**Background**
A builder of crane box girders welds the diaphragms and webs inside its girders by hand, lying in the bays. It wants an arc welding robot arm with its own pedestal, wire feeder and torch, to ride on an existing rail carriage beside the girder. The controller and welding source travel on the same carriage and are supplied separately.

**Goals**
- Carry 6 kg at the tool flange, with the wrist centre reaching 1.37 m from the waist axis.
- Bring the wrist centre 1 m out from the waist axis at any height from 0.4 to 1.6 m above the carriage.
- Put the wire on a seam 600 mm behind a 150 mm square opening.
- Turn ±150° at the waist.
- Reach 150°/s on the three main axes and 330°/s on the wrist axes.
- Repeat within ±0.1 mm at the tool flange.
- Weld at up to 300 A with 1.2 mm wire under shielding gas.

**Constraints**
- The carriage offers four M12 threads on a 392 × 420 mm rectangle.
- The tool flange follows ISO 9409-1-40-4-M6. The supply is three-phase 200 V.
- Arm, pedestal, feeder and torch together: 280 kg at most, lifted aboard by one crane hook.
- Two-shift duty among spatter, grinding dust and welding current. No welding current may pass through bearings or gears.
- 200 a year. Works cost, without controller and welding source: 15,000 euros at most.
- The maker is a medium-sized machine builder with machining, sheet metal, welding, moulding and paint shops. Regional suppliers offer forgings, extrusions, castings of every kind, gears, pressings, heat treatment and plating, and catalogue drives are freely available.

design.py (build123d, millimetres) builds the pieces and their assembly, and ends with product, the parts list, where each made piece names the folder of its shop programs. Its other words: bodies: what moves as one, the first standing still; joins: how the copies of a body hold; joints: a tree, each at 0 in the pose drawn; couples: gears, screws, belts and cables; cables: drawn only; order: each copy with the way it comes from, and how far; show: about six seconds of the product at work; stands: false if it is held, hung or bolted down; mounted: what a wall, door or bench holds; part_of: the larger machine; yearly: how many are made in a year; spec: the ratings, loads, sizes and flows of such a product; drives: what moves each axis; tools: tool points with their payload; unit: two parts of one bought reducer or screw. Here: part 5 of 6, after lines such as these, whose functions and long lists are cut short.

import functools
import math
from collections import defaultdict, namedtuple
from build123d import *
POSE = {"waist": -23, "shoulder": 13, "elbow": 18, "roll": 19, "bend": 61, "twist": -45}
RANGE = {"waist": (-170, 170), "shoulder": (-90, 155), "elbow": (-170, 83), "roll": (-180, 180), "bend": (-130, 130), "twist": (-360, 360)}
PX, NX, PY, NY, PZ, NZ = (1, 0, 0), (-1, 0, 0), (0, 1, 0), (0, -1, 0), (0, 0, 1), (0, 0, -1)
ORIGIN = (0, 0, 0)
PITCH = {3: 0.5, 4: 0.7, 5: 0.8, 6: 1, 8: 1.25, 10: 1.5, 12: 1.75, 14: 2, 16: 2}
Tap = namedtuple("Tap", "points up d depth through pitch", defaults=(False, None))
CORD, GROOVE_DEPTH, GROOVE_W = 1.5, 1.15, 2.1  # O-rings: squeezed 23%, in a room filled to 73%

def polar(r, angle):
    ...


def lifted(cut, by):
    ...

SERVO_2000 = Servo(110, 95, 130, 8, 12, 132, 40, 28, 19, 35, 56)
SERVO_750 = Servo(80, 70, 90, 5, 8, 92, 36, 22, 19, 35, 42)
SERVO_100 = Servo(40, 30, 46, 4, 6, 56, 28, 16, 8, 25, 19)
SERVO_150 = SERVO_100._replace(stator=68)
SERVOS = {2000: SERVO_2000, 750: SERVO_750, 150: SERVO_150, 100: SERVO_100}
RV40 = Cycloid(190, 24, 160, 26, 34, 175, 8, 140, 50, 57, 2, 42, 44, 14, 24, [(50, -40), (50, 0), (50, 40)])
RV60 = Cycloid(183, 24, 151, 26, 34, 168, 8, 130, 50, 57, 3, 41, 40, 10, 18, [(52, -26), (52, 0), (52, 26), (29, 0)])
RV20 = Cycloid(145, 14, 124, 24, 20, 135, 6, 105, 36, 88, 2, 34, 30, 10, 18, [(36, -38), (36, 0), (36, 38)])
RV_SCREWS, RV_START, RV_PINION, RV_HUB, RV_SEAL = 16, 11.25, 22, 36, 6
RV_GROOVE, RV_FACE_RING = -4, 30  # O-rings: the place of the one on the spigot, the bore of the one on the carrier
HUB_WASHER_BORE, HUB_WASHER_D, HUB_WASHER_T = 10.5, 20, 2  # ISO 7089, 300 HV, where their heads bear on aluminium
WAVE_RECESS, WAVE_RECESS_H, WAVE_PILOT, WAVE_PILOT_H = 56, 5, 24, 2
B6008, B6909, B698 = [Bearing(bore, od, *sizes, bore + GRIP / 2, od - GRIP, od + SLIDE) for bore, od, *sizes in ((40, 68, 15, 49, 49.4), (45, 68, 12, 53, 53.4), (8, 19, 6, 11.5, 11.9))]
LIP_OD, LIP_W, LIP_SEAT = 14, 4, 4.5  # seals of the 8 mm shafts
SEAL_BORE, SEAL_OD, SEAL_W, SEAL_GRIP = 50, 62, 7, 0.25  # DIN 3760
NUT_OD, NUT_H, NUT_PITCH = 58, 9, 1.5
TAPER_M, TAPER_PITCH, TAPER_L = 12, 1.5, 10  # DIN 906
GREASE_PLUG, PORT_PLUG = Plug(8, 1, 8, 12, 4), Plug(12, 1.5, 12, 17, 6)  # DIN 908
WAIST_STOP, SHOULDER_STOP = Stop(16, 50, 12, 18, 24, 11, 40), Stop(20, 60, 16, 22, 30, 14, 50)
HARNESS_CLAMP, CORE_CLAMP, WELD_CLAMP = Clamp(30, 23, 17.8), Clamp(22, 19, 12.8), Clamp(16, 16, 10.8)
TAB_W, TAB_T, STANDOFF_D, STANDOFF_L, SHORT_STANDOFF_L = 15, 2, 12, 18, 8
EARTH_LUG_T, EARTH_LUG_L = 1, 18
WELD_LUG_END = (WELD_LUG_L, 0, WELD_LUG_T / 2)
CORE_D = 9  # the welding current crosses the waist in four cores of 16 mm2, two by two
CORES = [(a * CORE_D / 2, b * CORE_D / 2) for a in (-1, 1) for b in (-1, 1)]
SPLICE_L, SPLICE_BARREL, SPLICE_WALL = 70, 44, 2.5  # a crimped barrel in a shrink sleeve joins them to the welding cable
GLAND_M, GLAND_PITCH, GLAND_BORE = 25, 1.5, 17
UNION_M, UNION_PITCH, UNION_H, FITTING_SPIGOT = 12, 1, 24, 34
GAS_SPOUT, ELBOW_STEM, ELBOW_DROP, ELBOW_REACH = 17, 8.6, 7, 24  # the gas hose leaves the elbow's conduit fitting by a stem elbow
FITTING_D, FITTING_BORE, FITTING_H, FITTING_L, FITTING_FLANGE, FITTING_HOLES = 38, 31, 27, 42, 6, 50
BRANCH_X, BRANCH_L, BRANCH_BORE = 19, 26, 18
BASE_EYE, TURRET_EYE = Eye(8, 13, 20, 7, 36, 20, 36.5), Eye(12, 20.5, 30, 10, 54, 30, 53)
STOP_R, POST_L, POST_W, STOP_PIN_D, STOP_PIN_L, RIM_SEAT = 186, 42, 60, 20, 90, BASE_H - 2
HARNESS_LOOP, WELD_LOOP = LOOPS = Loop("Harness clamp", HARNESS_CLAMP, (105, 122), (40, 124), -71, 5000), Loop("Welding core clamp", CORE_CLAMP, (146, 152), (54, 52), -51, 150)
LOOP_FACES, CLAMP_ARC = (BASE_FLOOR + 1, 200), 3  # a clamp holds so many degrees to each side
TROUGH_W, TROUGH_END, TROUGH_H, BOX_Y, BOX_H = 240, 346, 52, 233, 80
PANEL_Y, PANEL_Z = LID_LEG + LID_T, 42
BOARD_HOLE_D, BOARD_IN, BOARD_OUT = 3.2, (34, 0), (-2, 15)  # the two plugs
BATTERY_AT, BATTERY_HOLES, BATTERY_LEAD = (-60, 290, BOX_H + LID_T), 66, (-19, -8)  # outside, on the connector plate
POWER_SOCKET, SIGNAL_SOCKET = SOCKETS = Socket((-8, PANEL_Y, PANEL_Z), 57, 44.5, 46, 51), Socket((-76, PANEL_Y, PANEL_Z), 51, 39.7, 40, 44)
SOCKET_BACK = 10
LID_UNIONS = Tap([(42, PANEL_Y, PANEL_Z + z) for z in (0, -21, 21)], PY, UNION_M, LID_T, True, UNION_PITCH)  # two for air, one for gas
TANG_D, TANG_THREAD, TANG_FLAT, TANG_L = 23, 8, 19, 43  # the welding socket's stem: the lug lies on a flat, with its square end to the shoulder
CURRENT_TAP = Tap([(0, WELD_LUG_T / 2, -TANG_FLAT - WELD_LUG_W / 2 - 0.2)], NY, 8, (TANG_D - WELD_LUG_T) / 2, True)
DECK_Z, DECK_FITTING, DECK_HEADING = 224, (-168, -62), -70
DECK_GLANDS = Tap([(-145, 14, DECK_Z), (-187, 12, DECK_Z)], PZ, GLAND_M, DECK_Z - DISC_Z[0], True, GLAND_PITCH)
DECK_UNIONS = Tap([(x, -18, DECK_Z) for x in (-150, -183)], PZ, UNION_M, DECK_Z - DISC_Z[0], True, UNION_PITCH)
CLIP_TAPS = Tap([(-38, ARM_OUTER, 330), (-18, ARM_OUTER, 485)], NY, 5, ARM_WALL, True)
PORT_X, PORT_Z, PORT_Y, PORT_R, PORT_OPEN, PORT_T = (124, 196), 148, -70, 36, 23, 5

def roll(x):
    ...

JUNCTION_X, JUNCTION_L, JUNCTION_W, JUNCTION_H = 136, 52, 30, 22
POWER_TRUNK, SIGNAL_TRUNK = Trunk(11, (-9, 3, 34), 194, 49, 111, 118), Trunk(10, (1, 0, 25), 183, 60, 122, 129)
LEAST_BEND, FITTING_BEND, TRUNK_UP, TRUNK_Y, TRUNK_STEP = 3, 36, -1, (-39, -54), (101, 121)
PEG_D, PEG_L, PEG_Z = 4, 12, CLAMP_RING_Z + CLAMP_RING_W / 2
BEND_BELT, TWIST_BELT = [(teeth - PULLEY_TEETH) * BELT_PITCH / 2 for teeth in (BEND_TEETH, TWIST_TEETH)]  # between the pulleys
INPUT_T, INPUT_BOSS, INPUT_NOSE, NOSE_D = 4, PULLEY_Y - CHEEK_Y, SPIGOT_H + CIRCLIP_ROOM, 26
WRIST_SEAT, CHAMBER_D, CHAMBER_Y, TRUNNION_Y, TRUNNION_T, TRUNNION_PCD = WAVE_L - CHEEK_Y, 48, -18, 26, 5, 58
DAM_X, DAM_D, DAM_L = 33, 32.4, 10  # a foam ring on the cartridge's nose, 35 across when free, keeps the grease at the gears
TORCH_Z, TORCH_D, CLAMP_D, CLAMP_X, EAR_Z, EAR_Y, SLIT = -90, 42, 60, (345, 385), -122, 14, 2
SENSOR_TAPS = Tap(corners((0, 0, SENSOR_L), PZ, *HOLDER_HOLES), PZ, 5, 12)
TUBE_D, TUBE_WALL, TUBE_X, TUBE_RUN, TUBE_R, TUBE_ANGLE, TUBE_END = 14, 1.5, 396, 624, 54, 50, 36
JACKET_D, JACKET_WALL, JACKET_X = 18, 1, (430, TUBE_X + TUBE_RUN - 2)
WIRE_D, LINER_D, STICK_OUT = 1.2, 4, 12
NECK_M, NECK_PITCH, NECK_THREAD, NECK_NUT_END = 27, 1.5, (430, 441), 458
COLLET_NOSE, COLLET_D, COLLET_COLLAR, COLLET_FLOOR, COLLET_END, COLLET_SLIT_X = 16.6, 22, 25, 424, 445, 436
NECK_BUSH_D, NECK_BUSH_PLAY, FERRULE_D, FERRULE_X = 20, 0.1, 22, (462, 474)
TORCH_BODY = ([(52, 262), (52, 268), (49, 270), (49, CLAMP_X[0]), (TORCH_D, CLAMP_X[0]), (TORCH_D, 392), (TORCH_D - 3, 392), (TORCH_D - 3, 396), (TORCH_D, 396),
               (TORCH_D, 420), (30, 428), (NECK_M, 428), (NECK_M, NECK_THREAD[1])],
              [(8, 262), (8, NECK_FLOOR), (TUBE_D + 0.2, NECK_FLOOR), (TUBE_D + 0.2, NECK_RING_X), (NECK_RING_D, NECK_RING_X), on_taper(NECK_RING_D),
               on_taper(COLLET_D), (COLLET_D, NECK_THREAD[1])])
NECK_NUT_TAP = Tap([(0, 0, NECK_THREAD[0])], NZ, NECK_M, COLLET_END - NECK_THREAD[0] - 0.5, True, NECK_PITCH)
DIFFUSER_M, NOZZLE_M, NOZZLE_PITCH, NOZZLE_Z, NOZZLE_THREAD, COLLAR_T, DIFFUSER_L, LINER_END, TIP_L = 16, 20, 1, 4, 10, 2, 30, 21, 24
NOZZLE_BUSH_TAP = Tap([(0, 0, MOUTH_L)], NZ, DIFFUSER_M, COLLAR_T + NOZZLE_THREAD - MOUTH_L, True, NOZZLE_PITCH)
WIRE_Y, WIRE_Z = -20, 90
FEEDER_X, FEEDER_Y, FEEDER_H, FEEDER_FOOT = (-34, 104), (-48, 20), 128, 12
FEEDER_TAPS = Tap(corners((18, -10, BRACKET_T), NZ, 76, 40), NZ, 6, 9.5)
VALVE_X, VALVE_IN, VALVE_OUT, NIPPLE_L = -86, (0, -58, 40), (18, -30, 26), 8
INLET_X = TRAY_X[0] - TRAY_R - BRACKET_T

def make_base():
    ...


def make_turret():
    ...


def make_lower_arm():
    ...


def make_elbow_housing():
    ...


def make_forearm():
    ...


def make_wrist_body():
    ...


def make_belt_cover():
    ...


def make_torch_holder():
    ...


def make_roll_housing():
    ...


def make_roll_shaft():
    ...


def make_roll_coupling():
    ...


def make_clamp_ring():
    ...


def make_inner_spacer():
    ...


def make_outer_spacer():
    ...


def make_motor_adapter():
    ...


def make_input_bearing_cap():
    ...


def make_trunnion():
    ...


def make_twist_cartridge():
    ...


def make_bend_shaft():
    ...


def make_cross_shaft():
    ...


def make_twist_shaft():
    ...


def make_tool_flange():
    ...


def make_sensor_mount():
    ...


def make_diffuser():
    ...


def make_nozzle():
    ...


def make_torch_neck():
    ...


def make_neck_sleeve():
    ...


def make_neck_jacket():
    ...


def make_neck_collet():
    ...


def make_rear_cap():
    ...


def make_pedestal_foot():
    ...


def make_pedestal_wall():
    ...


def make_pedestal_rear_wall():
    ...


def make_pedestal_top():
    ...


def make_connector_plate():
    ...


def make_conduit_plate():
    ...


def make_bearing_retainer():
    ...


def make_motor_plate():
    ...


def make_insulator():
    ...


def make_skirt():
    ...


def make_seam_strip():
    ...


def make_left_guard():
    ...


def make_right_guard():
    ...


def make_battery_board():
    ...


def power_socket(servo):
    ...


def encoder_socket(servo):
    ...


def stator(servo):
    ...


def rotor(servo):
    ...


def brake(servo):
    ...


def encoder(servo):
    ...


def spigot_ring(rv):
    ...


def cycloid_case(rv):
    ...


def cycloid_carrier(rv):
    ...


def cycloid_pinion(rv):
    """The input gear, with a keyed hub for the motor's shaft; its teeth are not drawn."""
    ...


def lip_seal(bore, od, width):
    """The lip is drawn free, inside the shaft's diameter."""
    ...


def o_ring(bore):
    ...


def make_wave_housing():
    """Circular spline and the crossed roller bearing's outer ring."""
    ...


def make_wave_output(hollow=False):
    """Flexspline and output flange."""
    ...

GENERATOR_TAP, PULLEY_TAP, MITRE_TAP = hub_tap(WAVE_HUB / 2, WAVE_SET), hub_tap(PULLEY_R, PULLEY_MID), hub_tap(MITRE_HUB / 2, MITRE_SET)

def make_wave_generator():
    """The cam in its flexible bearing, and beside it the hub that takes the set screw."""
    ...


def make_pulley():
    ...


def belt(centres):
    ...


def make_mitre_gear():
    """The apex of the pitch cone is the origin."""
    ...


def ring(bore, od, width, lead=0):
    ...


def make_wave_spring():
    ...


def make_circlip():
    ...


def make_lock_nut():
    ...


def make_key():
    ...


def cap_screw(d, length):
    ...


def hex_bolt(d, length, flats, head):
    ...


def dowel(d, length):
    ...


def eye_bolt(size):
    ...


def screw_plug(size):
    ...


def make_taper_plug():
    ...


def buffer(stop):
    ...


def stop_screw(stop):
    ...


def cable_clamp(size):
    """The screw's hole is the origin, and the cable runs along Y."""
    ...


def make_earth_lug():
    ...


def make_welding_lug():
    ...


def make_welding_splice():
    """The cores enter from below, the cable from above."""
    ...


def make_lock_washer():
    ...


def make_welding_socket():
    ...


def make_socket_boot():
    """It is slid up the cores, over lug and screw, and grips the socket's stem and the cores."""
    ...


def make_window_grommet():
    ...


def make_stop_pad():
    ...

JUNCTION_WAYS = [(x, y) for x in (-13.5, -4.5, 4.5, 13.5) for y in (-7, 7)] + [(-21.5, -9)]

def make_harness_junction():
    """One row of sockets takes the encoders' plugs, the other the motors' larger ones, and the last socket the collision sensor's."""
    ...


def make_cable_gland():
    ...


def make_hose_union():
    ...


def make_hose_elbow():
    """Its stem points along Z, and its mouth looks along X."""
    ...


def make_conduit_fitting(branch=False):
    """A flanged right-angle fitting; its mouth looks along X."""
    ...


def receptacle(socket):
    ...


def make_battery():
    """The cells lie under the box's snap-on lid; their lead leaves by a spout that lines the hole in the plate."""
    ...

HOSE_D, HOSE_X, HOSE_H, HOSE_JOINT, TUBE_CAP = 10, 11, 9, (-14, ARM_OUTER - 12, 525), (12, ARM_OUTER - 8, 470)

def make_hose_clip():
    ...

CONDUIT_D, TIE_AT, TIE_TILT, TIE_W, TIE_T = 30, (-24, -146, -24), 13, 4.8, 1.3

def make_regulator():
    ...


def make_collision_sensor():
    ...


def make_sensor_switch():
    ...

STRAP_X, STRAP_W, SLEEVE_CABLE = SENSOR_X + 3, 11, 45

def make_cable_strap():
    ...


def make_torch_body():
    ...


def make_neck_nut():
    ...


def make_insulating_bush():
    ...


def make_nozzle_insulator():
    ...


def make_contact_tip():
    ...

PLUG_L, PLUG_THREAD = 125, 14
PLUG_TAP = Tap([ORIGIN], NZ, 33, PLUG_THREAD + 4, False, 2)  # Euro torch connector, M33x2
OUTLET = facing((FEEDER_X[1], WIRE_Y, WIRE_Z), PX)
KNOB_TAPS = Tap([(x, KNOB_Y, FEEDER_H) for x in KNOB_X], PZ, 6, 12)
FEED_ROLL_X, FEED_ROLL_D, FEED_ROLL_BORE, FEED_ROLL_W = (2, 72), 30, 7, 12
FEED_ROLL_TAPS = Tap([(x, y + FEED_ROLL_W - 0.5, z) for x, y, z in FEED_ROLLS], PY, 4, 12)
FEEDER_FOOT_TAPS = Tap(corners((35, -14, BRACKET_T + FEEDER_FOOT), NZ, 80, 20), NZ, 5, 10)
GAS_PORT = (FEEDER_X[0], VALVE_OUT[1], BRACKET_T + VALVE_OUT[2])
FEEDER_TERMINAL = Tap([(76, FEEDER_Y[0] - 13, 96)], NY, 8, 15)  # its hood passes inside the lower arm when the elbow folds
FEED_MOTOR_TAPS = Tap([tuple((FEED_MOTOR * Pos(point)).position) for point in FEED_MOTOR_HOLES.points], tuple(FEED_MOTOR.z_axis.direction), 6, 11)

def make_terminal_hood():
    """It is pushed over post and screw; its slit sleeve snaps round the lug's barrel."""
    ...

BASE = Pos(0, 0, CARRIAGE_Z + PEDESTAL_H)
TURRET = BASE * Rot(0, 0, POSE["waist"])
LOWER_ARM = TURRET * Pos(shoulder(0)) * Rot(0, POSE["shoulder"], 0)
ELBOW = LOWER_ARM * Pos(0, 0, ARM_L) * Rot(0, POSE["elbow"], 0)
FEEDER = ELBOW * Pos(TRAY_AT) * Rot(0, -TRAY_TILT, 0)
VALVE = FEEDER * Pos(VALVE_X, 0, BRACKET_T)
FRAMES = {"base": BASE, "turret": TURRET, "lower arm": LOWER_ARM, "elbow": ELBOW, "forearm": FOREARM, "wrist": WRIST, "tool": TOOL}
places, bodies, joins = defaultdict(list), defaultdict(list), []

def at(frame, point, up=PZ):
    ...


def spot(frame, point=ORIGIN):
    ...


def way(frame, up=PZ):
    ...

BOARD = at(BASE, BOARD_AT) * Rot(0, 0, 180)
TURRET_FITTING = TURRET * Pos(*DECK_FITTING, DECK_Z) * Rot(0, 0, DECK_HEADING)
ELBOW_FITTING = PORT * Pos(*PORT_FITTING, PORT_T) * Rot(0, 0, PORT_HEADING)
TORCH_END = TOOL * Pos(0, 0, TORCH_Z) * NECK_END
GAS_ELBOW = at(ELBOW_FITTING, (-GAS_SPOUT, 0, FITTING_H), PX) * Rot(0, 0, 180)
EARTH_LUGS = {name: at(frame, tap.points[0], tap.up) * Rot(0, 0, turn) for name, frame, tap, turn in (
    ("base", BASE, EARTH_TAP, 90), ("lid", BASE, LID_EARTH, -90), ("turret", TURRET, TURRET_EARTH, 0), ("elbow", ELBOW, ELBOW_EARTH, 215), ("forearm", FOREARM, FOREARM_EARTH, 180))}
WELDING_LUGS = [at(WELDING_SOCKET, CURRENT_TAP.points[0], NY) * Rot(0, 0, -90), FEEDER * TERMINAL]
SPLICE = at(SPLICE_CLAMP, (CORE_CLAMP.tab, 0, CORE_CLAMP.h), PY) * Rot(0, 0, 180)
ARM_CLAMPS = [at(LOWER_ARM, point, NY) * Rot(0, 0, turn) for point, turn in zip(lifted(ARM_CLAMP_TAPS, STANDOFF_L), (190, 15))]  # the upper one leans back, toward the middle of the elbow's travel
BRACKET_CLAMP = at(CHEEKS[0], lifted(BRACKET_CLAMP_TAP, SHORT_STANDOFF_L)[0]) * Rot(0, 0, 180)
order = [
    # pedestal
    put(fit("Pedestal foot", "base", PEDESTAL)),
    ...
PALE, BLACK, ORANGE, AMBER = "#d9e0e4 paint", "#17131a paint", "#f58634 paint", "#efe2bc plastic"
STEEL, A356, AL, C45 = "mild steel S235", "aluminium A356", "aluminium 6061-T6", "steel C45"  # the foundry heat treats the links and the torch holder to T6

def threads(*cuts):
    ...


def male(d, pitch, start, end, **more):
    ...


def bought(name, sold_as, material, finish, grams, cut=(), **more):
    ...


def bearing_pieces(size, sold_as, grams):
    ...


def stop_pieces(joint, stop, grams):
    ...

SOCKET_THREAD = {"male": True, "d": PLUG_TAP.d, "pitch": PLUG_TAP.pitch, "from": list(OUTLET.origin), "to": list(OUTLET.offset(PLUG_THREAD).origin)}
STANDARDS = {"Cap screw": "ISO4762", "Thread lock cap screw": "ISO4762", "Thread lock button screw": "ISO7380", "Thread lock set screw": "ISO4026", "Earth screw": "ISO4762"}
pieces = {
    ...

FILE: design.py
    **bought("Pulley", "hubless flanged belt pulley HTD 3M, 24 teeth, bore 8", "aluminium 6061", "aluminium", 12, threads(PULLEY_TAP)),
    **bought("Bend belt", "timing belt HTD 3M, 9 wide, endless, 531 long, 177 teeth", "rubber", "black rubber", 10, flexible=True),
    **bought("Twist belt", "timing belt HTD 3M, 9 wide, endless, 363 long, 121 teeth", "rubber", "black rubber", 8, flexible=True),
    **bought("Mitre gear", "hardened bevel gear, module 1, 25 teeth, bore 8", "alloy steel", "blackened steel", 26, threads(MITRE_TAP)),
    **bearing_pieces(698, "-2RS C3, 8 x 19 x 6, 2.2 kN", (5, 2.3)), **bearing_pieces(6008, "-2RS, 40 x 68 x 15, 16.8 kN", (130, 62)), **bearing_pieces(6909, "-2RS, 45 x 68 x 12, 14 kN", (82, 48)),
    **bought("Wave spring", "wave spring washer for bearing 626, 18.6 x 15.3 x 0.25, 25 N", "spring steel", "bright steel", 0.172, flexible=True),
    **bought("Circlip", "bore circlip DIN 472 19 x 1, groove 20 x 1.1", "spring steel", "blackened steel", 0.8, flexible=True),
    **bought("Shaft seal", "rotary shaft seal 8 x 14 x 4, type A, nbr", "rubber NBR", "black rubber", 1),
    **bought("Grease dam", "closed-cell NBR foam ring 26 x 35 x 10", "foam", "black rubber", 1, flexible=True),
    **bought("Roll seal", "rotary shaft seal 50 x 62 x 7, type A, nbr", "rubber NBR", "black rubber", 18),
    **bought("Lock nut", "self-locking precision shaft nut M40x1.5 with four face holes", "steel", "blackened steel", 80, threads(Tap([ORIGIN], NZ, B6008.bore, NUT_H, True, NUT_PITCH))),
    **bought("Roll key", "parallel key DIN6885 A 6x6x20", C45, "bright steel", 5),
    **stop_pieces("waist", WAIST_STOP, (43, 130)), **stop_pieces("shoulder", SHOULDER_STOP, (86, 255)),
    **bought("Stop pin", "hardened dowel pin 20 m6 x 90, steel, ISO 8734", "bearing steel", "bright steel", 222),
    **bought("Stop pad", "stop pad 60 x 40 x 25, urethane on a steel core", "steel", AMBER, 110),
    **bought("Harness clamp", "rubber-lined cable clamp DIN 3016, 30 x 15, for M6", "steel", "zinc steel", 22),
    **bought("Welding core clamp", "rubber-lined cable clamp DIN 3016, 22 x 15, for M6", "steel", "zinc steel", 17),
    **bought("Welding cable clamp", "rubber-lined cable clamp DIN 3016, 16 x 15, for M6", "steel", "blackened steel", 14),
    **bought("Clamp spacer", "round spacer 12 x 6.4, 18 long", "aluminium", "black anodised aluminium", 4),
    **bought("Short clamp spacer", "round spacer 12 x 6.4, 8 long", "aluminium", "black anodised aluminium", 2),
    **bought("Earth lug", "toothed crimp ring terminal M4, 1.5-2.5 mm2, for the earth wire", "copper, tinned", "tin", 1),
    **bought("Welding lug", "tubular crimp lug 70 mm2, M8", "copper, tinned", "tin", 40),
    **bought("Lock washer", "spring lock washer DIN 127 B M8", "spring steel", "zinc steel", 1.6),
    **bought("Socket boot", "insulating terminal boot for a welding socket and a lead 22 across, 180 C", "silicone", "black rubber", 27),
    **bought("Welding splice", "tubular crimp butt connector 70 mm2, in a glue-lined heat-shrink sleeve, 125 C", "copper, tinned", "black rubber", 60),
    **bought("Terminal hood", "insulating snap-on terminal hood for 70 mm2 cable, 180 C", "silicone", "#6b6468 plastic", 14),
    **bought("Welding socket", "insulated welding panel socket 50-70, EN 60974-12, 400 A, M25x1.5", "brass", "black plastic", 180, male(GLAND_M, GLAND_PITCH, 0, -TANG_THREAD) + threads(CURRENT_TAP)),
    **bought("Window grommet", "rubber grommet strip 1.5 thick, cut to length", "rubber NBR", "black rubber", 2),
    **bought("Harness junction", "connector block with four motor sockets, four encoder sockets and a sensor socket, keyed apart, 250 V 15 A", "PA6", "grey plastic", 45),
    **bought("Grease plug", "screw plug DIN908 M8x1, steel, hexagon socket 4, with sealing ring", STEEL, "zinc steel", 5, male(GREASE_PLUG.d, GREASE_PLUG.pitch, 0, -GREASE_PLUG.length)),
    **bought("Port plug", "screw plug DIN908 M12x1.5, steel, hexagon socket 6, with sealing ring", STEEL, "zinc steel", 13, male(PORT_PLUG.d, PORT_PLUG.pitch, 0, -PORT_PLUG.length)),
    **bought("Taper plug", "taper screw plug DIN906 M12x1.5, steel, hexagon socket 6", STEEL, "zinc steel", 6.9, male(TAPER_M, TAPER_PITCH, 0, -TAPER_L, taper="1:16")),
    **bought("Lifting eye", "eye bolt DIN580 M8, 140 kg, steel C15E, zinc-plated", "forged steel C15E", "zinc steel", 47, male(BASE_EYE.d, PITCH[BASE_EYE.d], 0, -BASE_EYE.length)),
    **bought("Turret lifting eye", "eye bolt DIN580 M12, 340 kg, steel C15E, zinc-plated", "forged steel C15E", "zinc steel", 163, male(TURRET_EYE.d, PITCH[TURRET_EYE.d], 0, -TURRET_EYE.length)),
    **bought("Cable gland", "split cable gland M25x1.5 for leads with their plugs on, nickel-plated brass", "brass", "nickel", 50, male(GLAND_M, GLAND_PITCH, 0, -8)),  # its insert, with a hole for each cable, is not drawn
    **bought("Hose union", "push-in bulkhead union M12x1, 10 to 8 mm", "brass", "nickel", 25, male(UNION_M, UNION_PITCH, 0, -7)),
    **bought("Hose elbow", "push-in stem elbow for 8 mm tube", "acetal (POM)", "white plastic", 4),
    **bought("Tube cap", "push-in end cap for 6 mm tube", "acetal (POM)", "#4f9fd8 plastic", 3),
    **bought("Hose coupling", "push-in hose coupling, 10 to 8 mm", "acetal (POM)", "#4f9fd8 plastic", 6),
    **bought("Conduit fitting", "flanged 90 degree conduit fitting NW 29", "PA6", "dark grey plastic", 40),
    **bought("Branch fitting", "flanged 90 degree conduit fitting NW 29 with side outlet, cord grip and push-in port", "PA6", "dark grey plastic", 45),
    **bought("Power connector", "keyed circular connector MIL-DTL-5015, box receptacle, shell 32, 35 poles, 13 A and 23 A", "aluminium", "grey steel", 110),
    **bought("Signal connector", "keyed circular connector MIL-DTL-5015, box receptacle, shell 28, 37 poles, 13 A", "aluminium", "grey steel", 85),
    **bought("Encoder battery", "lithium encoder backup battery 3.6 V 5.2 Ah, primary, in box with snap-on lid, lead and keyed plug", "ABS", "black plastic", 48),
    **bought("Hose clip", "twin hose clamp 10 mm", "PA6", "white plastic", 7),
    **bought("Conduit tie", "nylon cable tie 4.8 wide, for the conduit", "PA6", "white plastic", 1),
    **bought("Gas regulator", "miniature gas pressure regulator with M10 stud", "zinc", "dark grey plastic", 140, male(10, PITCH[10], 0, -8)),
    **bought("Collision sensor", "torch collision sensor 24 V", "aluminium", "aluminium", 520, threads(SENSOR_TAPS)),
    **bought("Sensor switch", "torch collision sensor 24 V", "PA6", "black plastic", 30),
    **bought("Cable strap", "rubber cable strap 11 wide", "rubber EPDM", "black rubber", 8),
    **bought("Torch body", "robot MIG torch body, 350 A, insulated, with locating pin and keyed taper socket", "brass", "dark grey plastic", 520, male(NECK_M, NECK_PITCH, NECK_THREAD[0] - 2, NECK_THREAD[1])),
    **bought("Neck nut", "insulated union nut M27x1.5 for a torch neck", "brass", "dark grey plastic", 45, threads(NECK_NUT_TAP)),
    **bought("Neck ferrule", "crimp ferrule for 18 mm tube, 22 x 12", "aluminium", "aluminium", 4),
    **bought("Neck bush", "insulating tube 20 x 18, 38 long, glass epoxy laminate, 180 C", "glass epoxy laminate", "dark brown plastic", 4),
    **bought("Neck sleeve", "insulating sleeve for 14 mm tube, wall 0.8, silicone on glass braid, 250 C", "silicone", "#4a4148 plastic", 32),
    **bought("Insulating bush", "insulating shoulder bush for M5, 7 x 8.7, glass epoxy laminate", "glass epoxy laminate", "dark brown plastic", 1),
    **bought("Insulating dowel", "ground insulating dowel 6 x 14, glass epoxy laminate", "glass epoxy laminate", "dark brown plastic", 1),
    **bought("Nozzle insulator", "MIG nozzle insulator M16x1 to M20x1, glass-bonded mica, 500 C", "glass-mica ceramic", "white plastic", 6,
             male(NOZZLE_M, NOZZLE_PITCH, COLLAR_T, COLLAR_T + NOZZLE_THREAD) + threads(NOZZLE_BUSH_TAP)),
    **bought("Contact tip", "contact tip M6 for 1.2 mm wire", "copper", "copper", 10, male(6, PITCH[6], 0, -7)),
    **bought("Feeder body", "four-roll wire feed unit with worm gear and Euro torch socket, 350 A", "aluminium", "aluminium", 1900, threads(KNOB_TAPS, FEEDER_FOOT_TAPS, FEED_ROLL_TAPS, FEED_MOTOR_TAPS, FEEDER_TERMINAL) + [SOCKET_THREAD]),
    **bought("Feeder foot", "insulating foot for the feed unit, with four M6 brass inserts", "bakelite", "black plastic", 200, threads(FEEDER_TAPS)),
    **bought("Feeder motor", "wire feed motor 24 V 80 W with encoder", "steel", "blackened steel", 1500),
    **bought("Pressure knob", "feed roll pressure knob with M6 stud", "PA6", "dark grey plastic", 20, male(6, PITCH[6], 0, -10)),
    **bought("Feed roll", "hardened wire feed roll 30 x 12 for 1.2 mm wire", "steel", "bright steel", 62),
    **bought("Torch plug", "Euro torch connector with its kink guard, 350 A", "brass", "dark grey plastic", 320, threads(PLUG_TAP)),
    **bought("Gas valve", "gas solenoid valve 24 V 5 W", "PA6", "black plastic", 130),
    **bought("Wire inlet", "wire liner quick coupling M12x1, for a 4 mm PTFE guide", "brass", "nickel", 80, male(12, 1, 0, -6)),
    "Base bolt": {"bought": "ISO4017 M16x45"}, "Base washer": {"bought": "ISO7089 M16"}, "Hub washer": {"bought": "ISO7089 M10 300 HV"}, "Carriage screw": {"bought": "ISO4762 M12x30", "hosted": True},
    **{f"O-ring {bore}": {"bought": f"ORING {bore}x{CORD}"} for bore in (TUBE_D, RV_FACE_RING, CHAMBER_D, WAVE_RECESS, SERVO_750.pilot, SERVO_2000.pilot)},
    "Base dowel": {"bought": "ISO2338 8x20"}, "Flange dowel": {"bought": "ISO2338 6x14"}, "Ring peg": {"bought": "ISO2338 4x12"}, "Terminal bolt": {"bought": "ISO4017 M8x16", "finish": "zinc steel"},
    **{name: {"bought": f"{STANDARDS[kind]} {size}" + " 12.9" * (kind == "Cap screw"), "finish": "zinc flake steel" if kind == "Cap screw" else "zinc steel"}
       for name in places for kind, _, size in [name.rpartition(" ")] if kind in STANDARDS},
}


def hinge(name, on, moves, frame, up=PZ, point=ORIGIN):
    joint = {"name": name, "type": "hinge", "on": on, "moves": moves, "at": spot(frame, point), "axis": way(frame, up)}
    return {**joint, "range": [end - POSE[name] for end in RANGE[name]]} if name in RANGE else joint


def drive(joint, watts, copy, rated, peak, speed, **more):
    return {"joint": joint, "by": [f"Servo {watts} W stator-{copy}", f"Servo {watts} W rotor-{copy}"], "rated": rated, "peak": peak, "speed": speed, "brake": True, **more}


def along(body, *points, frame=None):
    return [[body, spot(frame or FRAMES[body], point)] for point in points]


def cable(d, finish, *runs):
    """A cable through the points of its runs, with a heading at each unless it brings its own."""
    stops = [stop for run in runs for stop in run]
    points = [Vector(stop[1]) for stop in stops]
    legs = [(b - a).normalized() for a, b in zip(points, points[1:])]
    headings = [(a + b).normalized() for a, b in zip(legs[:1] + legs, legs + legs[-1:])]
    return {"d": d, "finish": finish, "through": [[*stop, [round(v, 4) for v in heading]][:3] for stop, heading in zip(stops, headings)]}


def spaced(first, last, steps):
    return [first + (last - first) * k / steps for k in range(steps + 1)]


def waist_loop(loop, out, up):
    """Through the base's clamp and round the column, then back in a rolling loop to the turret's clamp.
    Out and up give a cable's place in the base's clamp; the lowest takes the widest bow. Both loops stay inside the stop's circle."""
    (inner, outer), low, high = [r + out for r in loop.radii], LOOP_FACES[0] + loop.clamp.h + up, LOOP_FACES[1] - loop.clamp.h - up
    (start, end), back, wrap = loop.angles, loop.turn - POSE["waist"], loop.wrap + out
    half = math.hypot(outer - inner, high - low) / 2
    reach = half * (1 + (half / wrap) ** 2 / 6)  # drawn out a little, so that it bends evenly as it wraps

    def bow(angle):
        share, swing = (1 - polar(1, angle)[0]) / 2, polar(reach, angle)[1] / wrap
        return Vector(inner + (outer - inner) * share - wrap * (1 - math.cos(swing)), -wrap * math.sin(swing), low + (high - low) * share)

    runs = [*[straight("base", BASE * Rot(0, 0, a), NY, (inner, 0, low)) for a in [start + CLAMP_ARC, *spaced(start - CLAMP_ARC, loop.turn, 4)]],
            *[straight("base", BASE * Rot(0, 0, loop.turn), (bow(a + 1) - bow(a - 1)).normalized(), bow(a)) for a in range(30, 180, 30)],
            *[straight("turret", TURRET * Rot(0, 0, a), PY, (outer, 0, high)) for a in [*spaced(back, end - CLAMP_ARC, 6), end + CLAMP_ARC]]]
    return sum(runs, [])


def welding_core(out, up):
    """From the welding socket's lug, round the waist, into the splice."""
    return cable(CORE_D, LEAD_BLACK, straight("base", Pos(out, 0, up) * WELDING_LUGS[0], PX, WELD_LUG_END, Vector(WELD_LUG_END) + (12, 0, 0)),
                 along("base", (68 + out, 212, 34 + up), (58 + out, 160, 32 + up)), waist_loop(WELD_LOOP, out, up),
                 straight("turret", SPLICE, PZ, (out, up, -SPLICE_L / 2), (out, up, -SPLICE_BARREL / 2)))


def harness(start, out, up):
    """From behind the connector plate, under its tongue, and round the waist."""
    x, y, z = start
    return along("base", start, (x, y - 30, z), (0.6 * x + out, BOX_Y, 33.5 + 0.8 * up), (24 + 0.1 * x + out, 145, 36 + up)) + waist_loop(HARNESS_LOOP, out, up)


def pole(socket, dx, dz):
    return socket.at[0] + dx, PANEL_Y - SOCKET_BACK, PANEL_Z + dz


def from_socket(socket, out, up):
    return harness(pole(socket, out, up), out, up)


def straight(body, frame, heading, *points):
    return [[body, spot(frame, point), way(frame, heading)] for point in points]


def bends(body, r, *corners, frame=None):
    """From the first corner toward the last, round those between them on a radius."""
    frame, points, run = frame or FRAMES[body], [Vector(corner) for corner in corners], []
    for a, b, c in zip(points, points[1:], points[2:]):
        before, after = (b - a).normalized(), (c - b).normalized()
        leg = r * math.tan(math.radians(before.get_angle(after)) / 2)
        arc = Edge.make_tangent_arc(b - before * leg, before, b + after * leg)
        run += [[body, spot(frame, arc @ share), way(frame, arc % share)] for share in (0.1, 0.5, 0.9)]
    return run


def clamped(body, place, heading):
    """Through a clamp of the welding cable."""
    return straight(body, place, heading, *[(WELD_CLAMP.tab, heading[1] * y, WELD_CLAMP.h) for y in (-TAB_W / 2, TAB_W / 2)])


def lug_end(body, lug, length=EARTH_LUG_L):
    return along(body, (length + 5, 0, 2), (length, 0, 2), frame=lug)


def plugged(body, watts, copy, socket, lead=10):
    x, y, z = socket(SERVOS[watts])
    return along(body, (x + lead, y, z), (x, y, z), frame=places[f"Servo {watts} W stator"][copy - 1])


def to_deck(d, dip, low, hole):
    """From the turret's clamp by way of dip, toward the height low under a hole in the deck, and up into it."""
    return along("turret", dip) + bends("turret", LEAST_BEND * d, dip, (*hole[:2], low), hole)


def deck_gland(d, dip, low, dx, dy):
    x, y, top = Vector(DECK_GLANDS.points[0]) + (dx, dy, 0)
    return to_deck(d, dip, low, (x, y, top)) + along("turret", *[(x, y, z) for z in (205, 220, 238, 256)])


def junction(socket):
    x, z = JUNCTION_WAYS[socket]
    return along("elbow", *[(JUNCTION_X + x, PORT_Y + JUNCTION_H + y, PORT_Z + z) for y in (-2, 3)])


def conduit(dy=0, up=0):
    """From the fitting on the turret, through the lower arm, to the fitting on the elbow."""
    return (along("turret", *[(FITTING_L + x, dy, FITTING_H + up) for x in (-6, 4)], frame=TURRET_FITTING)
            + along("turret", (-90, -150, 252), (-8, -152, 270), (90, -150, 345), frame=TURRET * Pos(0, dy, up))
            + along("lower arm", TIE_AT, (-22, -145, 70), (-45, -142, 270), (-15, -144, 490), (-8, -144, 560), frame=LOWER_ARM * Pos(-up, dy, 0))
            + along("elbow", (12, -140, 66), (81, -118, 119), frame=ELBOW * Pos(-0.6 * up, dy, 0.8 * up))
            + along("elbow", *[(FITTING_L + x, -up, FITTING_H - dy) for x in (10, -6)], frame=ELBOW_FITTING))

def into_conduit(d, dip, low, dy, up):
    corner = [(-up, dy, -30), (-up, dy, FITTING_H + up), (FITTING_L, dy, FITTING_H + up)]
    hole = spot(TURRET.inverse() * TURRET_FITTING, (-up, dy, 0))
    return to_deck(d, dip, low, hole) + bends("turret", FITTING_BEND + up, *corner, frame=TURRET_FITTING) + conduit(dy, up)


def trunk(lead, socket, out, up, dip, under_deck, dy):
    """From a base connector, inside the conduit, and in a loop through the elbow's chin up into the junction."""
    (near, far), (low, high), end = TRUNK_Y, TRUNK_STEP, PORT_Z - JUNCTION_W / 2
    mouth, corner = [spot(ELBOW.inverse() * ELBOW_FITTING, point) for point in ((FITTING_L + 10, -TRUNK_UP, FITTING_H - dy), lead.corner)]
    loop = [(lead.down, near, corner[2]), (lead.down, near, lead.bottom), (lead.rise, near, lead.bottom), (lead.rise, near, low), (lead.entry, far, high), (lead.entry, far, end)]
    return cable(lead.d, LEAD_BLACK, from_socket(socket, out, up), into_conduit(lead.d, dip, under_deck, dy, TRUNK_UP)[:-1],
                 bends("elbow", LEAST_BEND * lead.d, mouth, corner, *loop), straight("elbow", ELBOW, PZ, loop[-1]))


def side_outlet(dx, dz):
    return along("elbow", *[(BRANCH_X + dx, -y, FITTING_H + dz) for y in (16, BRANCH_L + 2)], frame=ELBOW_FITTING)


def branch(dx, dz):
    """From the junction's end, out through the side of the elbow's conduit fitting."""
    return (along("elbow", *[(JUNCTION_X + JUNCTION_L / 2 + x, PORT_Y + 8 - dx, PORT_Z + 10 + dz / 2) for x in (0, 8)])
            + along("elbow", (dx, dz / 2 - 9, -4), (dx + 4, dz / 2 - 9, 14), frame=ELBOW_FITTING) + side_outlet(dx, dz))


def torch_cable():
    """An arch from the feeder to the torch body, which hangs free of the three wrist axes."""
    return (along("elbow", (0, 0, PLUG_L), (0, 0, PLUG_L + 40), frame=FEEDER * OUTLET.location) + along("elbow", (380, -58, 452), (495, -90, 400))
            + along("forearm", (559, -125, 283), (595, -148, 160), (636, -140, 58), frame=ELBOW) + along("tool", (205, 0, TORCH_Z - 4), (TORCH_BODY[0][0][1], 0, TORCH_Z)))


def through_roll_shaft(dy, dz):
    """A slack turn round the roll shaft, in at its window and along its bore."""
    turn = [(x + dy, *polar(42 + dz, angle)) for x, angle in ((162, 175), (166, 225), (164, 275), (160, 330), (154, 25), (148, 75))]
    return along("elbow", *turn, frame=ELBOW * Pos(roll(0))) + along("forearm", (146 + dz, dy, 26), (150 + dz, dy, 12), (170, dy, dz), (190, dy, dz), (326, dy, dz), (342, dy, dz))


LEAD_BLACK, HOSE, EARTH = "black rubber", "#e3d6b0 plastic", "#9ec83c plastic"
# Supply rails, all from the controller's cabinet, which also holds the amplifiers and the two-channel stop circuit:
#   200 V three-phase from six amplifiers, Power connector: waist 4 A (12 peak), shoulder 9.5 A (23, on the 23 A poles), elbow 4 A (12), roll and bend 1.6 A (5), twist 1 A (3);
#   earth, Power connector: 2.5 mm2 to a screw of its own on base, connector plate, turret, elbow housing and forearm, and in each motor's cable to its frame;
#   24 V, 2.5 A from the brake outputs, Power connector: each brake's pair runs in its motor's cable;
#   5 V, 0.6 A and the serial lines of the six encoders, Signal connector, with 3.6 V from the battery board while the cabinet is off;
#   24 V, 5 A from the welding source, Signal connector: feeder motor and encoder and gas valve, by the signal trunk and the junction;
#   24 V of the stop circuit, Signal connector: through the collision sensor's normally closed contact, by the signal trunk, the junction and the red lead;
#   welding current, 350 A at 32 V, Welding socket: by four 16 mm2 cores across the waist and a 70 mm2 cable (355 A without a pause) to the feeder's terminal, by torch cable and neck to the contact tip, and back by the work's own lead;
#   feeder, wire, torch holder, neck and nozzle are each insulated, so that none of it passes through the arm.
# Every lead in the waist's loops is PUR drag chain cable, rated for 10 million cycles on a radius of 7.5 diameters.
cables = [
    # battery board
    *[cable(1.6, f"{colour} plastic", along("base", *[(BATTERY_LEAD[0] + dx, BATTERY_LEAD[1], z) for z in (0, -12)], frame=at(BASE, BATTERY_AT)), along("base", (dx - 90, 240, 38), (dx - 84, 145, 42)),
            along("base", *[(BOARD_IN[0], BOARD_IN[1] + dx, z) for z in (10, 2)], frame=BOARD)) for colour, dx in (("red", -1.25), ("black", 1.25))],
    cable(4, LEAD_BLACK, along("base", (*BOARD_OUT, 2), (*BOARD_OUT, 10), frame=BOARD), along("base", (-50, 124, 46), (-68, 200, 36), (-84, 310, 29), pole(SIGNAL_SOCKET, -8, -13))),
    # earth
    *[cable(3, EARTH, along("base", pole(POWER_SOCKET, *place), Vector(pole(POWER_SOCKET, *place)) - (0, 8, 0)), lug_end("base", EARTH_LUGS[lug])) for lug, place in (("base", (-14, -10)), ("lid", (0, 16)))],
    cable(3, EARTH, from_socket(POWER_SOCKET, 6.6, -11.7), along("turret", (EARTH_LUG_L + 24, -3, 3), frame=EARTH_LUGS["turret"]), lug_end("turret", EARTH_LUGS["turret"])),
    cable(3, EARTH, junction(1), along("elbow", (92, 0, 170), (48, 7.5, 173), (28, 7.5, 173)), lug_end("elbow", EARTH_LUGS["elbow"])[1:]),
    cable(3, EARTH, junction(5), through_roll_shaft(-8, 0), along("forearm", (360, -14, 20), (382, -20, 30), (416, -26, 26), (428, -38, 17), (432, -48, 24)), lug_end("forearm", EARTH_LUGS["forearm"])),
    # waist and shoulder motors and encoders
    cable(7, LEAD_BLACK, from_socket(POWER_SOCKET, -1, 8.5), deck_gland(7, (-123, 62, 166), 187, 4.5, 0), along("turret", (-124, 6, 300)), plugged("turret", 750, 1, power_socket, 30)),
    cable(5, LEAD_BLACK, from_socket(SIGNAL_SOCKET, -8, 8.5), deck_gland(5, (-124, 50, 162), 186, 0.5, -5.5), along("turret", (-128, 8, 345)), plugged("turret", 750, 1, encoder_socket, 30)),
    cable(8, LEAD_BLACK, from_socket(POWER_SOCKET, 7, 8.5), deck_gland(8, (-109, 79, 160), 151, -4, 0), along("turret", (-143, 28, 283), (-122, 62, 294), (-70, 105, 305), (20, 117, 415)), plugged("turret", 2000, 1, power_socket, 40)),
    cable(5, LEAD_BLACK, from_socket(SIGNAL_SOCKET, -11.5, 3.5), deck_gland(5, (-120, 38, 158), 164, 0.5, 5.5), along("turret", (-112, 56, 284), (-62, 125, 300), (20, 180, 415)), plugged("turret", 2000, 1, encoder_socket, 40)),
    # power and signal trunks, and the conduit round them
    trunk(POWER_TRUNK, POWER_SOCKET, 0, -9.5, (-139, -14, 170), 165, -6),
    trunk(SIGNAL_TRUNK, SIGNAL_SOCKET, -9, -4.3, (-119, 3, 180), 176, 6),
    cable(CONDUIT_D, "#4a434c plastic", conduit()),
    # elbow and roll motors and encoders
    cable(7, LEAD_BLACK, junction(3), along("elbow", (131, -36, 112), (130, -18, 72), (129, 25, 62), (129, 50, 62), (129, 86, 62), (105, 118, 20)), plugged("elbow", 750, 2, power_socket, 20)),
    cable(5, LEAD_BLACK, junction(0), along("elbow", (122, -36, 112), (121, -18, 72), (121, 25, 62), (121, 50, 62), (121, 86, 62), (105, 155, 22)), plugged("elbow", 750, 2, encoder_socket, 20)),
    cable(6, LEAD_BLACK, junction(1), along("elbow", (90, -14, 170), (48, -5, 173), (20, -5, 173), (-44, -5, 172)), plugged("elbow", 150, 1, power_socket, 6)),
    cable(4, LEAD_BLACK, junction(2), along("elbow", (94, -6, 174), (48, 2, 173), (20, 2, 173), (-72, 6, 169)), plugged("elbow", 150, 1, encoder_socket, 4)),
    # bend and twist motors and encoders, through the roll shaft; each motor is plugged from the side opposite its belt
    cable(6, LEAD_BLACK, junction(5), through_roll_shaft(-3, 4), along("forearm", (360, -3, 20), (382, 2, 30), (414, 14, 29), (438, 30, 14)), plugged("forearm", 150, 2, power_socket, 14)),
    cable(4, LEAD_BLACK, junction(4), through_roll_shaft(3, 4), along("forearm", (360, 6, 20), (382, 14, 29), (412, 25, 27), (428, 38, 16), (434, 52, 7)), plugged("forearm", 150, 2, encoder_socket, 12)),
    cable(6, LEAD_BLACK, junction(7), through_roll_shaft(3, -4), along("forearm", (360, 3, -20), (382, 0, -30), (408, -8, -28), (421, -20, -12)), plugged("forearm", 100, 1, power_socket, 14)),
    cable(4, LEAD_BLACK, junction(6), through_roll_shaft(-3, -4), along("forearm", (360, -6, -20), (382, -14, -29), (410, -25, -27), (422, -38, -14)), plugged("forearm", 100, 1, encoder_socket, 12)),
    # feeder motor and gas valve
    cable(6, LEAD_BLACK, branch(-4, 0), along("elbow", (160, -98, 220), (128, -88, 260), (50, -84, 276), (-20, -93, 314), (-70, -82, 372), (-117, -64, 376))),
    *[cable(2.5, f"{colour} plastic", branch(-1.5, 3.4 * dx), along("elbow", (154, dx - 98, 215), (124, -88, 252 + dx), (40, -62, 256 + dx), (-36, -54, 252 + dx), (-90, -78, 266 + dx)),
            along("elbow", (dx, -80, 18), (dx, -66, 18), frame=VALVE)) for colour, dx in (("red", -1.5), ("black", 1.5))],
    # collision sensor: from its socket in the junction, out by the elbow's gland, up to the feeder, and past the wrist inside the torch cable's sleeve
    cable(5, "#f0605a plastic", junction(8), along("elbow", (114, -36, 112), (115, -18, 76), (124, 25, 67.5), (124, 50, 67.5), (124, 86, 67.5), (170, 112, 85), (290, 85, 140), (322, 15, 198),
                                                   (305, -42, 236), (240, -58, 228), (169, -60, 214), (106, -62, 218), (70, -66, 283)),
          along("elbow", (114, -62, 24), (120, -25, 44), (150, 10, 62), (225, 14, 80), frame=FEEDER), torch_cable()[1:-1],
          along("tool", (230, 4, -64), (243, 12, -46), (264, 20, -40), (280, 6, -37), (280, -4, -37))),
    # welding current and torch cable
    *[welding_core(*place) for place in CORES],
    cable(WELD_CLAMP.d, "#57515a plastic", straight("turret", SPLICE, PZ, (0, 0, SPLICE_BARREL / 2), (0, 0, SPLICE_L / 2)),
          bends("turret", LEAST_BEND * WELD_CLAMP.d, *[spot(TURRET.inverse() * SPLICE, (0, 0, z)) for z in (0, SPLICE_L / 2 + 10)], (*DECK_GLANDS.points[1][:2], 151), DECK_GLANDS.points[1]),
          straight("turret", at(TURRET, DECK_GLANDS.points[1]), PZ, (0, 0, -12), (0, 0, 22)),
          along("turret", (-204, 2, 290), (-242, -26, 304), (-281, -73, 269), (-249, -145, 204), (-122, -215, 170), (68, -250, 164), (175, -235, 200), (215, -200, 277), (216, -150, 397)),
          clamped("lower arm", ARM_CLAMPS[0], NY), along("lower arm", (-8, -140, 270)), clamped("lower arm", ARM_CLAMPS[1], PY),
          along("elbow", (26, -143, 33), (71, -204, 114), (66, -194, 175), (-1, -84, 212)),  # a bow of 420 mm, which bends on 60 mm with the elbow folded right back
          clamped("elbow", BRACKET_CLAMP, NY), straight("elbow", WELDING_LUGS[1], NX, WELD_LUG_END)),
    cable(SLEEVE_CABLE, "#6b6468 plastic", torch_cable()),
    # welding wire: its guide into the feeder, its run between the rolls, its liner in the neck, and its end
    cable(LINER_D, "white plastic", along("elbow", (INLET_X - 44, WIRE_Y, WIRE_Z), (FEED_ROLL_X[0] - 12, WIRE_Y, WIRE_Z), frame=FEEDER)),
    cable(WIRE_D, "copper", along("elbow", (FEED_ROLL_X[0] - 20, WIRE_Y, WIRE_Z), (FEEDER_X[1] + PLUG_TAP.depth, WIRE_Y, WIRE_Z), frame=FEEDER)),
    cable(LINER_D, "bright steel", along("tool", *[(x, 0, TORCH_Z) for x in (TORCH_BODY[0][0][1], TUBE_X + TUBE_RUN - 10, TUBE_X + TUBE_RUN)]),
          along("tool", *[(0, 0, z) for z in (-TUBE_END, 10 - TUBE_END, LINER_END)], frame=TORCH_END)),
    cable(WIRE_D, "copper", along("tool", (0, 0, LINER_END), (0, 0, DIFFUSER_L + TIP_L + STICK_OUT), frame=TORCH_END)),
    # two air lines to the torch: nozzle blow-out and wire brake
    *[cable(8, HOSE, harness(union, *place), to_deck(8, dip, low, (u, v, DECK_Z)), straight("turret", TURRET, PZ, (u, v, 204), (u, v, DECK_Z + 10)))
      for union, (u, v, _), place, dip, low in zip(LID_UNIONS.points, DECK_UNIONS.points, ((10.8, 1.5), (9, -6.3)), ((-103, 79, 176), (-118, 71, 181)), (178, 170))],
    *[cable(HOSE_D, HOSE, along("turret", (u, v, DECK_Z + UNION_H), (u, v, 256), (u - 42, v - 4, 280), (-228, -50, z - 16), (-190, -90, z + 4), (-95, -140, z - 12), (40 - dx, -176, z + 40)),
            along("lower arm", (-32, -186, 70), (-40, -184, 200), *lifted(CLIP_TAPS, HOSE_H), Vector(HOSE_JOINT) - (0, 0, 18), HOSE_JOINT, frame=LOWER_ARM * Pos(dx, 0, 0)))
      for (u, v, _), dx, z in zip(DECK_UNIONS.points, (-HOSE_X, HOSE_X), (372, 305))],
    *[cable(8, LEAD_BLACK, along("lower arm", HOSE_JOINT, Vector(HOSE_JOINT) + (0, 0, 20), (-4, -182, 585), frame=LOWER_ARM * Pos(dx, 0, 0)),
            along("elbow", (14, -172, 95), (58, -130, 208), (97, -85, 326), (102, -36, 402), frame=ELBOW * Pos(dx / 2, 0, 0))) for dx in (-HOSE_X, HOSE_X)],
    cable(6, "#4f9fd8 plastic", along("lower arm", *[Vector(TUBE_CAP) + step for step in ((0, 0, 6), (0, 0, 24), (-2, -1, 48), (-3, -2, 66))])),  # capped spare tail
    # shielding gas: supply, regulator, connector plate, waist loop, conduit, valve, feeder
    cable(10, "#5cb4ee plastic", along("base", (-193, -131, -181), (-215, -146, -195), (-270, -150, -275), (-284, -150, -400), (-276, -150, -480))),
    cable(HOSE_D, "#e0483c plastic", along("base", (-193, -93, -181), (-186, -50, -176), (-190, 150, -130), (-180, 220, -100), (-90, 330, -60), (20, 430, -25), (42, 450, 20)),
          along("base", (0, 10, UNION_H + 55), (0, 0, UNION_H + 20), (0, 0, UNION_H), frame=at(BASE, LID_UNIONS.points[2], PY))),
    cable(8, LEAD_BLACK, harness(LID_UNIONS.points[2], 0, 0.5), into_conduit(8, (-119, 42, 165), 185, 0, 7), along("elbow", (12, -7, FITTING_H), frame=ELBOW_FITTING), along("elbow", (0, 0, 8), frame=GAS_ELBOW)),
    cable(8, LEAD_BLACK, along("elbow", *[(ELBOW_REACH + x, 0, -ELBOW_DROP) for x in (-8, 6)], frame=GAS_ELBOW),
          along("elbow", (190, -90, 228), (130, -72, 268), (50, -55, 282), (-10, -51, 280), (-56, -56, 275), (-92, -84, 282)),
          along("elbow", (22, -100, 32), Vector(VALVE_IN) - (0, 26, 0), Vector(VALVE_IN) - (0, NIPPLE_L, 0), frame=VALVE)),
    cable(8, LEAD_BLACK, along("elbow", Vector(VALVE_OUT) + (NIPPLE_L, 0, 0), frame=VALVE), along("elbow", Vector(GAS_PORT) - (NIPPLE_L, 0, 0), frame=FEEDER)),
    # wire conduit from the drum on the carriage
    cable(13, "#f0352c plastic", along("elbow", (INLET_X - 44, WIRE_Y, WIRE_Z), (-230, WIRE_Y, WIRE_Z), (-320, WIRE_Y, 66), (-360, WIRE_Y, -10), (-357, WIRE_Y, -144), frame=FEEDER),
          along("lower arm", (-228, -20, 590), (-205, -10, 400), (-215, 50, 200)), along("turret", (-70, 130, 420), (-40, 240, 330)),
          along("base", (147, 262, 251), (226, 262, 64), (302, 262, -148), (305, 290, -320), (200, 380, -440), (80, 400, -473))),
    # spare tails of the torch cable, which end free
    cable(9, "#3aa8e8 plastic", along("elbow", (172, -36, 84), (142, -72, 63), (65, -105, 42), (-74, -135, 45), (-206, -160, 79), (-309, -180, 131), frame=FEEDER)),
    cable(6, "white plastic", along("elbow", (110, -4, 410), (170, 18, 424), (237, 20, 420), (306, 30, 361), (343, 40, 276), (322, 52, 190), (262, 52, 158))),
]

WEB_SEAM = [(44, 14.1, -7.8, -19, -8.3, -114), (33.9, 9.6, -1.4, -19, -10.2, -124.1), (23, 8, 0.8, -19, -10.8, -135), (12.1, 9.6, -1.4, -19, -10.2, -145.9), (2, 14.1, -7.8, -19, -8.3, -156)]
DIAPHRAGM_SEAM = [(2.2, 13.2, -6.5, -19, -8.7, -245.8), (-0, 4.8, 5.1, -19, -11.9, -248), (-2.8, -3.6, 15.5, -19, -13.9, -250.8)]

if __name__ == "__main__":
    def copies(name, piece):
        return [place * piece for place in places[name]]

    assembly = Compound(children=[
        *copies("Pedestal foot", make_pedestal_foot()),  # Pedestal foot
        *copies("Pedestal wall", make_pedestal_wall()),  # Pedestal wall
        *copies("Pedestal rear wall", make_pedestal_rear_wall()),  # Pedestal rear wall
        *copies("Pedestal top", make_pedestal_top()),  # Pedestal top
        *copies("Carriage screw", cap_screw(12, 30)),  # Carriage screw
        *copies("Gas regulator", make_regulator()),  # Gas regulator
        *copies("Base dowel", dowel(8, 20)),  # Base dowel
        *copies("Base", make_base()),  # Base
        *copies("Stop pin", dowel(STOP_PIN_D, STOP_PIN_L)),  # Stop pin
        *copies("Taper plug", make_taper_plug()),  # Taper plug
        *copies("O-ring 30", o_ring(RV_FACE_RING)),  # O-ring 30
        *copies("Harness clamp", cable_clamp(HARNESS_CLAMP)),  # Harness clamp
        *copies("Welding core clamp", cable_clamp(CORE_CLAMP)),  # Welding core clamp
        *copies("Welding splice", make_welding_splice()),  # Welding splice
        *copies("Welding cable clamp", cable_clamp(WELD_CLAMP)),  # Welding cable clamp
        *copies("Clamp spacer", ring(6.4, STANDOFF_D, STANDOFF_L)),  # Clamp spacer
        *copies("Short clamp spacer", ring(6.4, STANDOFF_D, SHORT_STANDOFF_L)),  # Short clamp spacer
        *copies("Earth lug", make_earth_lug()),  # Earth lug
        *copies("Battery board", make_battery_board()),  # Battery board
        *copies("Encoder battery", make_battery()),  # Encoder battery
        *copies("Connector plate", make_connector_plate()),  # Connector plate
        *copies("Turret", make_turret()),  # Turret
        *copies("Large reducer case", cycloid_case(RV40)),  # Large reducer case
        *copies("Large reducer carrier", cycloid_carrier(RV40)),  # Large reducer carrier
        *copies("Large reducer seal", lip_seal(RV40.carrier, RV40.carrier + 12, RV_SEAL)),  # Large reducer seal
        *copies("Large reducer O-ring", o_ring(spigot_ring(RV40))),  # Large reducer O-ring
        *copies("Waist stop buffer", buffer(WAIST_STOP)),  # Waist stop buffer
        *copies("Shoulder stop buffer", buffer(SHOULDER_STOP)),  # Shoulder stop buffer
        *copies("Thread lock waist stop screw", stop_screw(WAIST_STOP)),  # Thread lock waist stop screw
        *copies("Thread lock shoulder stop screw", stop_screw(SHOULDER_STOP)),  # Thread lock shoulder stop screw
        *copies("Base washer", ring(17, 30, 3)),  # Base washer
        *copies("Base bolt", hex_bolt(16, 45, 24, 10)),  # Base bolt
        *copies("Skirt", make_skirt()),  # Skirt
        *copies("Seam strip", make_seam_strip()),  # Seam strip
        *copies("Lifting eye", eye_bolt(BASE_EYE)),  # Lifting eye
        *copies("Turret lifting eye", eye_bolt(TURRET_EYE)),  # Turret lifting eye
        *copies("Power connector", receptacle(POWER_SOCKET)),  # Power connector
        *copies("Signal connector", receptacle(SIGNAL_SOCKET)),  # Signal connector
        *copies("Welding socket", make_welding_socket()),  # Welding socket
        *copies("Welding lug", make_welding_lug()),  # Welding lug
        *copies("Lock washer", make_lock_washer()),  # Lock washer
        *copies("Terminal bolt", hex_bolt(8, 16, 13, 5.3)),  # Terminal bolt
        *copies("Socket boot", make_socket_boot()),  # Socket boot
        *copies("Terminal hood", make_terminal_hood()),  # Terminal hood
        *copies("Hose elbow", make_hose_elbow()),  # Hose elbow
        *copies("Cable gland", make_cable_gland()),  # Cable gland
        *copies("Hose union", make_hose_union()),  # Hose union
        *copies("O-ring 70", o_ring(SERVO_750.pilot)),  # O-ring 70
        *copies("Servo 750 W stator", stator(SERVO_750)),  # Servo 750 W stator
        *copies("Servo 750 W brake", brake(SERVO_750)),  # Servo 750 W brake
        *copies("Servo 750 W encoder", encoder(SERVO_750)),  # Servo 750 W encoder
        *copies("Servo 750 W rotor", rotor(SERVO_750)),  # Servo 750 W rotor
        *copies("Large reducer pinion", cycloid_pinion(RV40)),  # Large reducer pinion
        *copies("Grease plug", screw_plug(GREASE_PLUG)),  # Grease plug
        *copies("Port plug", screw_plug(PORT_PLUG)),  # Port plug
        *copies("Conduit fitting", make_conduit_fitting()),  # Conduit fitting
        *copies("Shoulder reducer case", cycloid_case(RV60)),  # Shoulder reducer case
        *copies("Shoulder reducer carrier", cycloid_carrier(RV60)),  # Shoulder reducer carrier
        *copies("Shoulder reducer seal", lip_seal(RV60.carrier, RV60.carrier + 12, RV_SEAL)),  # Shoulder reducer seal
        *copies("Shoulder reducer O-ring", o_ring(spigot_ring(RV60))),  # Shoulder reducer O-ring
        *copies("Shoulder reducer pinion", cycloid_pinion(RV60)),  # Shoulder reducer pinion
        *copies("O-ring 95", o_ring(SERVO_2000.pilot)),  # O-ring 95
        *copies("Servo 2000 W stator", stator(SERVO_2000)),  # Servo 2000 W stator
        *copies("Servo 2000 W brake", brake(SERVO_2000)),  # Servo 2000 W brake
        *copies("Servo 2000 W encoder", encoder(SERVO_2000)),  # Servo 2000 W encoder
        *copies("Servo 2000 W rotor", rotor(SERVO_2000)),  # Servo 2000 W rotor
        *copies("Right guard", make_right_guard()),  # Right guard
        *copies("Left guard", make_left_guard()),  # Left guard
        *copies("Lower arm", make_lower_arm()),  # Lower arm
        *copies("Hub washer", ring(HUB_WASHER_BORE, HUB_WASHER_D, HUB_WASHER_T)),  # Hub washer
        *copies("Stop pad", make_stop_pad()),  # Stop pad
        *copies("Hose clip", make_hose_clip()),  # Hose clip
        *copies("Elbow housing", make_elbow_housing()),  # Elbow housing
        *copies("Small reducer case", cycloid_case(RV20)),  # Small reducer case
        *copies("Small reducer carrier", cycloid_carrier(RV20)),  # Small reducer carrier
        *copies("Small reducer seal", lip_seal(RV20.carrier, RV20.carrier + 12, RV_SEAL)),  # Small reducer seal
        *copies("Small reducer O-ring", o_ring(spigot_ring(RV20))),  # Small reducer O-ring
        *copies("Small reducer pinion", cycloid_pinion(RV20)),  # Small reducer pinion
        *copies("Roll housing", make_roll_housing()),  # Roll housing
        *copies("Roll seal", lip_seal(SEAL_BORE, SEAL_OD + SEAL_GRIP, SEAL_W)),  # Roll seal
        *copies("Bearing 6008 outer ring", ring(B6008.outer, B6008.od, B6008.width, 0.3)),  # Bearing 6008 outer ring
        *copies("Bearing 6008 inner ring", ring(B6008.bore, B6008.inner, B6008.width)),  # Bearing 6008 inner ring
        *copies("Bearing 6909 outer ring", ring(B6909.outer, B6909.od, B6909.width, 0.3)),  # Bearing 6909 outer ring
        *copies("Bearing 6909 inner ring", ring(B6909.bore, B6909.inner, B6909.width)),  # Bearing 6909 inner ring
        *copies("Outer spacer", make_outer_spacer()),  # Outer spacer
        *copies("Inner spacer", make_inner_spacer()),  # Inner spacer
        *copies("Bearing retainer", make_bearing_retainer()),  # Bearing retainer
        *copies("Forearm", make_forearm()),  # Forearm
        *copies("Roll shaft", make_roll_shaft()),  # Roll shaft
        *copies("Window grommet", make_window_grommet()),  # Window grommet
        *copies("Roll key", make_key()),  # Roll key
        *copies("Lock nut", make_lock_nut()),  # Lock nut
        *copies("Strain wave 100 housing", make_wave_housing()),  # Strain wave 100 housing
        *copies("Strain wave 100 output", make_wave_output(hollow=True)),  # Strain wave 100 output
        *copies("Roll coupling", make_roll_coupling()),  # Roll coupling
        *copies("Clamp ring", make_clamp_ring()),  # Clamp ring
        *copies("Ring peg", dowel(PEG_D, PEG_L)),  # Ring peg
        *copies("O-ring 56", o_ring(WAVE_RECESS)),  # O-ring 56
        *copies("Motor adapter", make_motor_adapter()),  # Motor adapter
        *copies("Servo 150 W stator", stator(SERVO_150)),  # Servo 150 W stator
        *copies("Servo 150 W brake", brake(SERVO_150)),  # Servo 150 W brake
        *copies("Servo 150 W encoder", encoder(SERVO_150)),  # Servo 150 W encoder
        *copies("Servo 150 W rotor", rotor(SERVO_150)),  # Servo 150 W rotor
        *copies("Wave generator 100", make_wave_generator()),  # Wave generator 100
        *copies("Rear cap", make_rear_cap()),  # Rear cap
        *copies("Conduit plate", make_conduit_plate()),  # Conduit plate
        *copies("Harness junction", make_harness_junction()),  # Harness junction
        *copies("Branch fitting", make_conduit_fitting(branch=True)),  # Branch fitting
        *copies("Wrist body", make_wrist_body()),  # Wrist body
        *copies("Input bearing cap", make_input_bearing_cap()),  # Input bearing cap
        *copies("Shaft seal", lip_seal(B698.bore, LIP_OD + SEAL_GRIP, LIP_W)),  # Shaft seal
        *copies("Wave spring", make_wave_spring()),  # Wave spring
        *copies("Circlip", make_circlip()),  # Circlip
        *copies("O-ring 48", o_ring(CHAMBER_D)),  # O-ring 48
        *copies("Grease dam", ring(NOSE_D, DAM_D, DAM_L)),  # Grease dam
        *copies("Bearing 698 outer ring", ring(B698.outer, B698.od, B698.width, 0.3)),  # Bearing 698 outer ring
        *copies("Bearing 698 inner ring", ring(B698.bore, B698.inner, B698.width)),  # Bearing 698 inner ring
        *copies("Bend shaft", make_bend_shaft()),  # Bend shaft
        *copies("Pulley", make_pulley()),  # Pulley
        *copies("Trunnion", make_trunnion()),  # Trunnion
        *copies("Cross shaft", make_cross_shaft()),  # Cross shaft
        *copies("Mitre gear", make_mitre_gear()),  # Mitre gear
        *copies("Twist cartridge", make_twist_cartridge()),  # Twist cartridge
        *copies("Twist shaft", make_twist_shaft()),  # Twist shaft
        *copies("Wave generator 50", make_wave_generator()),  # Wave generator 50
        *copies("Strain wave 50 housing", make_wave_housing()),  # Strain wave 50 housing
        *copies("Strain wave 50 output", make_wave_output()),  # Strain wave 50 output
        *copies("Motor plate", make_motor_plate()),  # Motor plate
        *copies("Servo 100 W stator", stator(SERVO_100)),  # Servo 100 W stator
        *copies("Servo 100 W brake", brake(SERVO_100)),  # Servo 100 W brake
        *copies("Servo 100 W encoder", encoder(SERVO_100)),  # Servo 100 W encoder
        *copies("Servo 100 W rotor", rotor(SERVO_100)),  # Servo 100 W rotor
        *copies("Bend belt", belt(BEND_BELT)),  # Bend belt
        *copies("Twist belt", belt(TWIST_BELT)),  # Twist belt
        *copies("Belt cover", make_belt_cover()),  # Belt cover
        *copies("Tool flange", make_tool_flange()),  # Tool flange
        *copies("Flange dowel", dowel(6, 14)),  # Flange dowel
        *copies("Sensor mount", make_sensor_mount()),  # Sensor mount
        *copies("Collision sensor", make_collision_sensor()),  # Collision sensor
        *copies("Sensor switch", make_sensor_switch()),  # Sensor switch
        *copies("Insulator", make_insulator()),  # Insulator
        *copies("Insulating dowel", dowel(6, 14)),  # Insulating dowel
        *copies("Torch holder", make_torch_holder()),  # Torch holder
        *copies("Insulating bush", make_insulating_bush()),  # Insulating bush
        *copies("Torch body", make_torch_body()),  # Torch body
        *copies("Torch neck", make_torch_neck()),  # Torch neck
        *copies("Diffuser", make_diffuser()),  # Diffuser
        *copies("Neck sleeve", make_neck_sleeve()),  # Neck sleeve
        *copies("Neck jacket", make_neck_jacket()),  # Neck jacket
        *copies("Neck nut", make_neck_nut()),  # Neck nut
        *copies("Neck collet", make_neck_collet()),  # Neck collet

        *copies("Neck bush", ring(JACKET_D + NECK_BUSH_PLAY, NECK_BUSH_D - NECK_BUSH_PLAY, FERRULE_X[0] - COLLET_FLOOR, 0.2)),  # Neck bush
        *copies("O-ring 14", o_ring(TUBE_D)),  # O-ring 14
        *copies("Neck ferrule", ring(JACKET_D, FERRULE_D, FERRULE_X[1] - FERRULE_X[0])),  # Neck ferrule
        *copies("Contact tip", make_contact_tip()),  # Contact tip
        *copies("Nozzle insulator", make_nozzle_insulator()),  # Nozzle insulator
        *copies("Nozzle", make_nozzle()),  # Nozzle
        *copies("Cable strap", make_cable_strap()),  # Cable strap
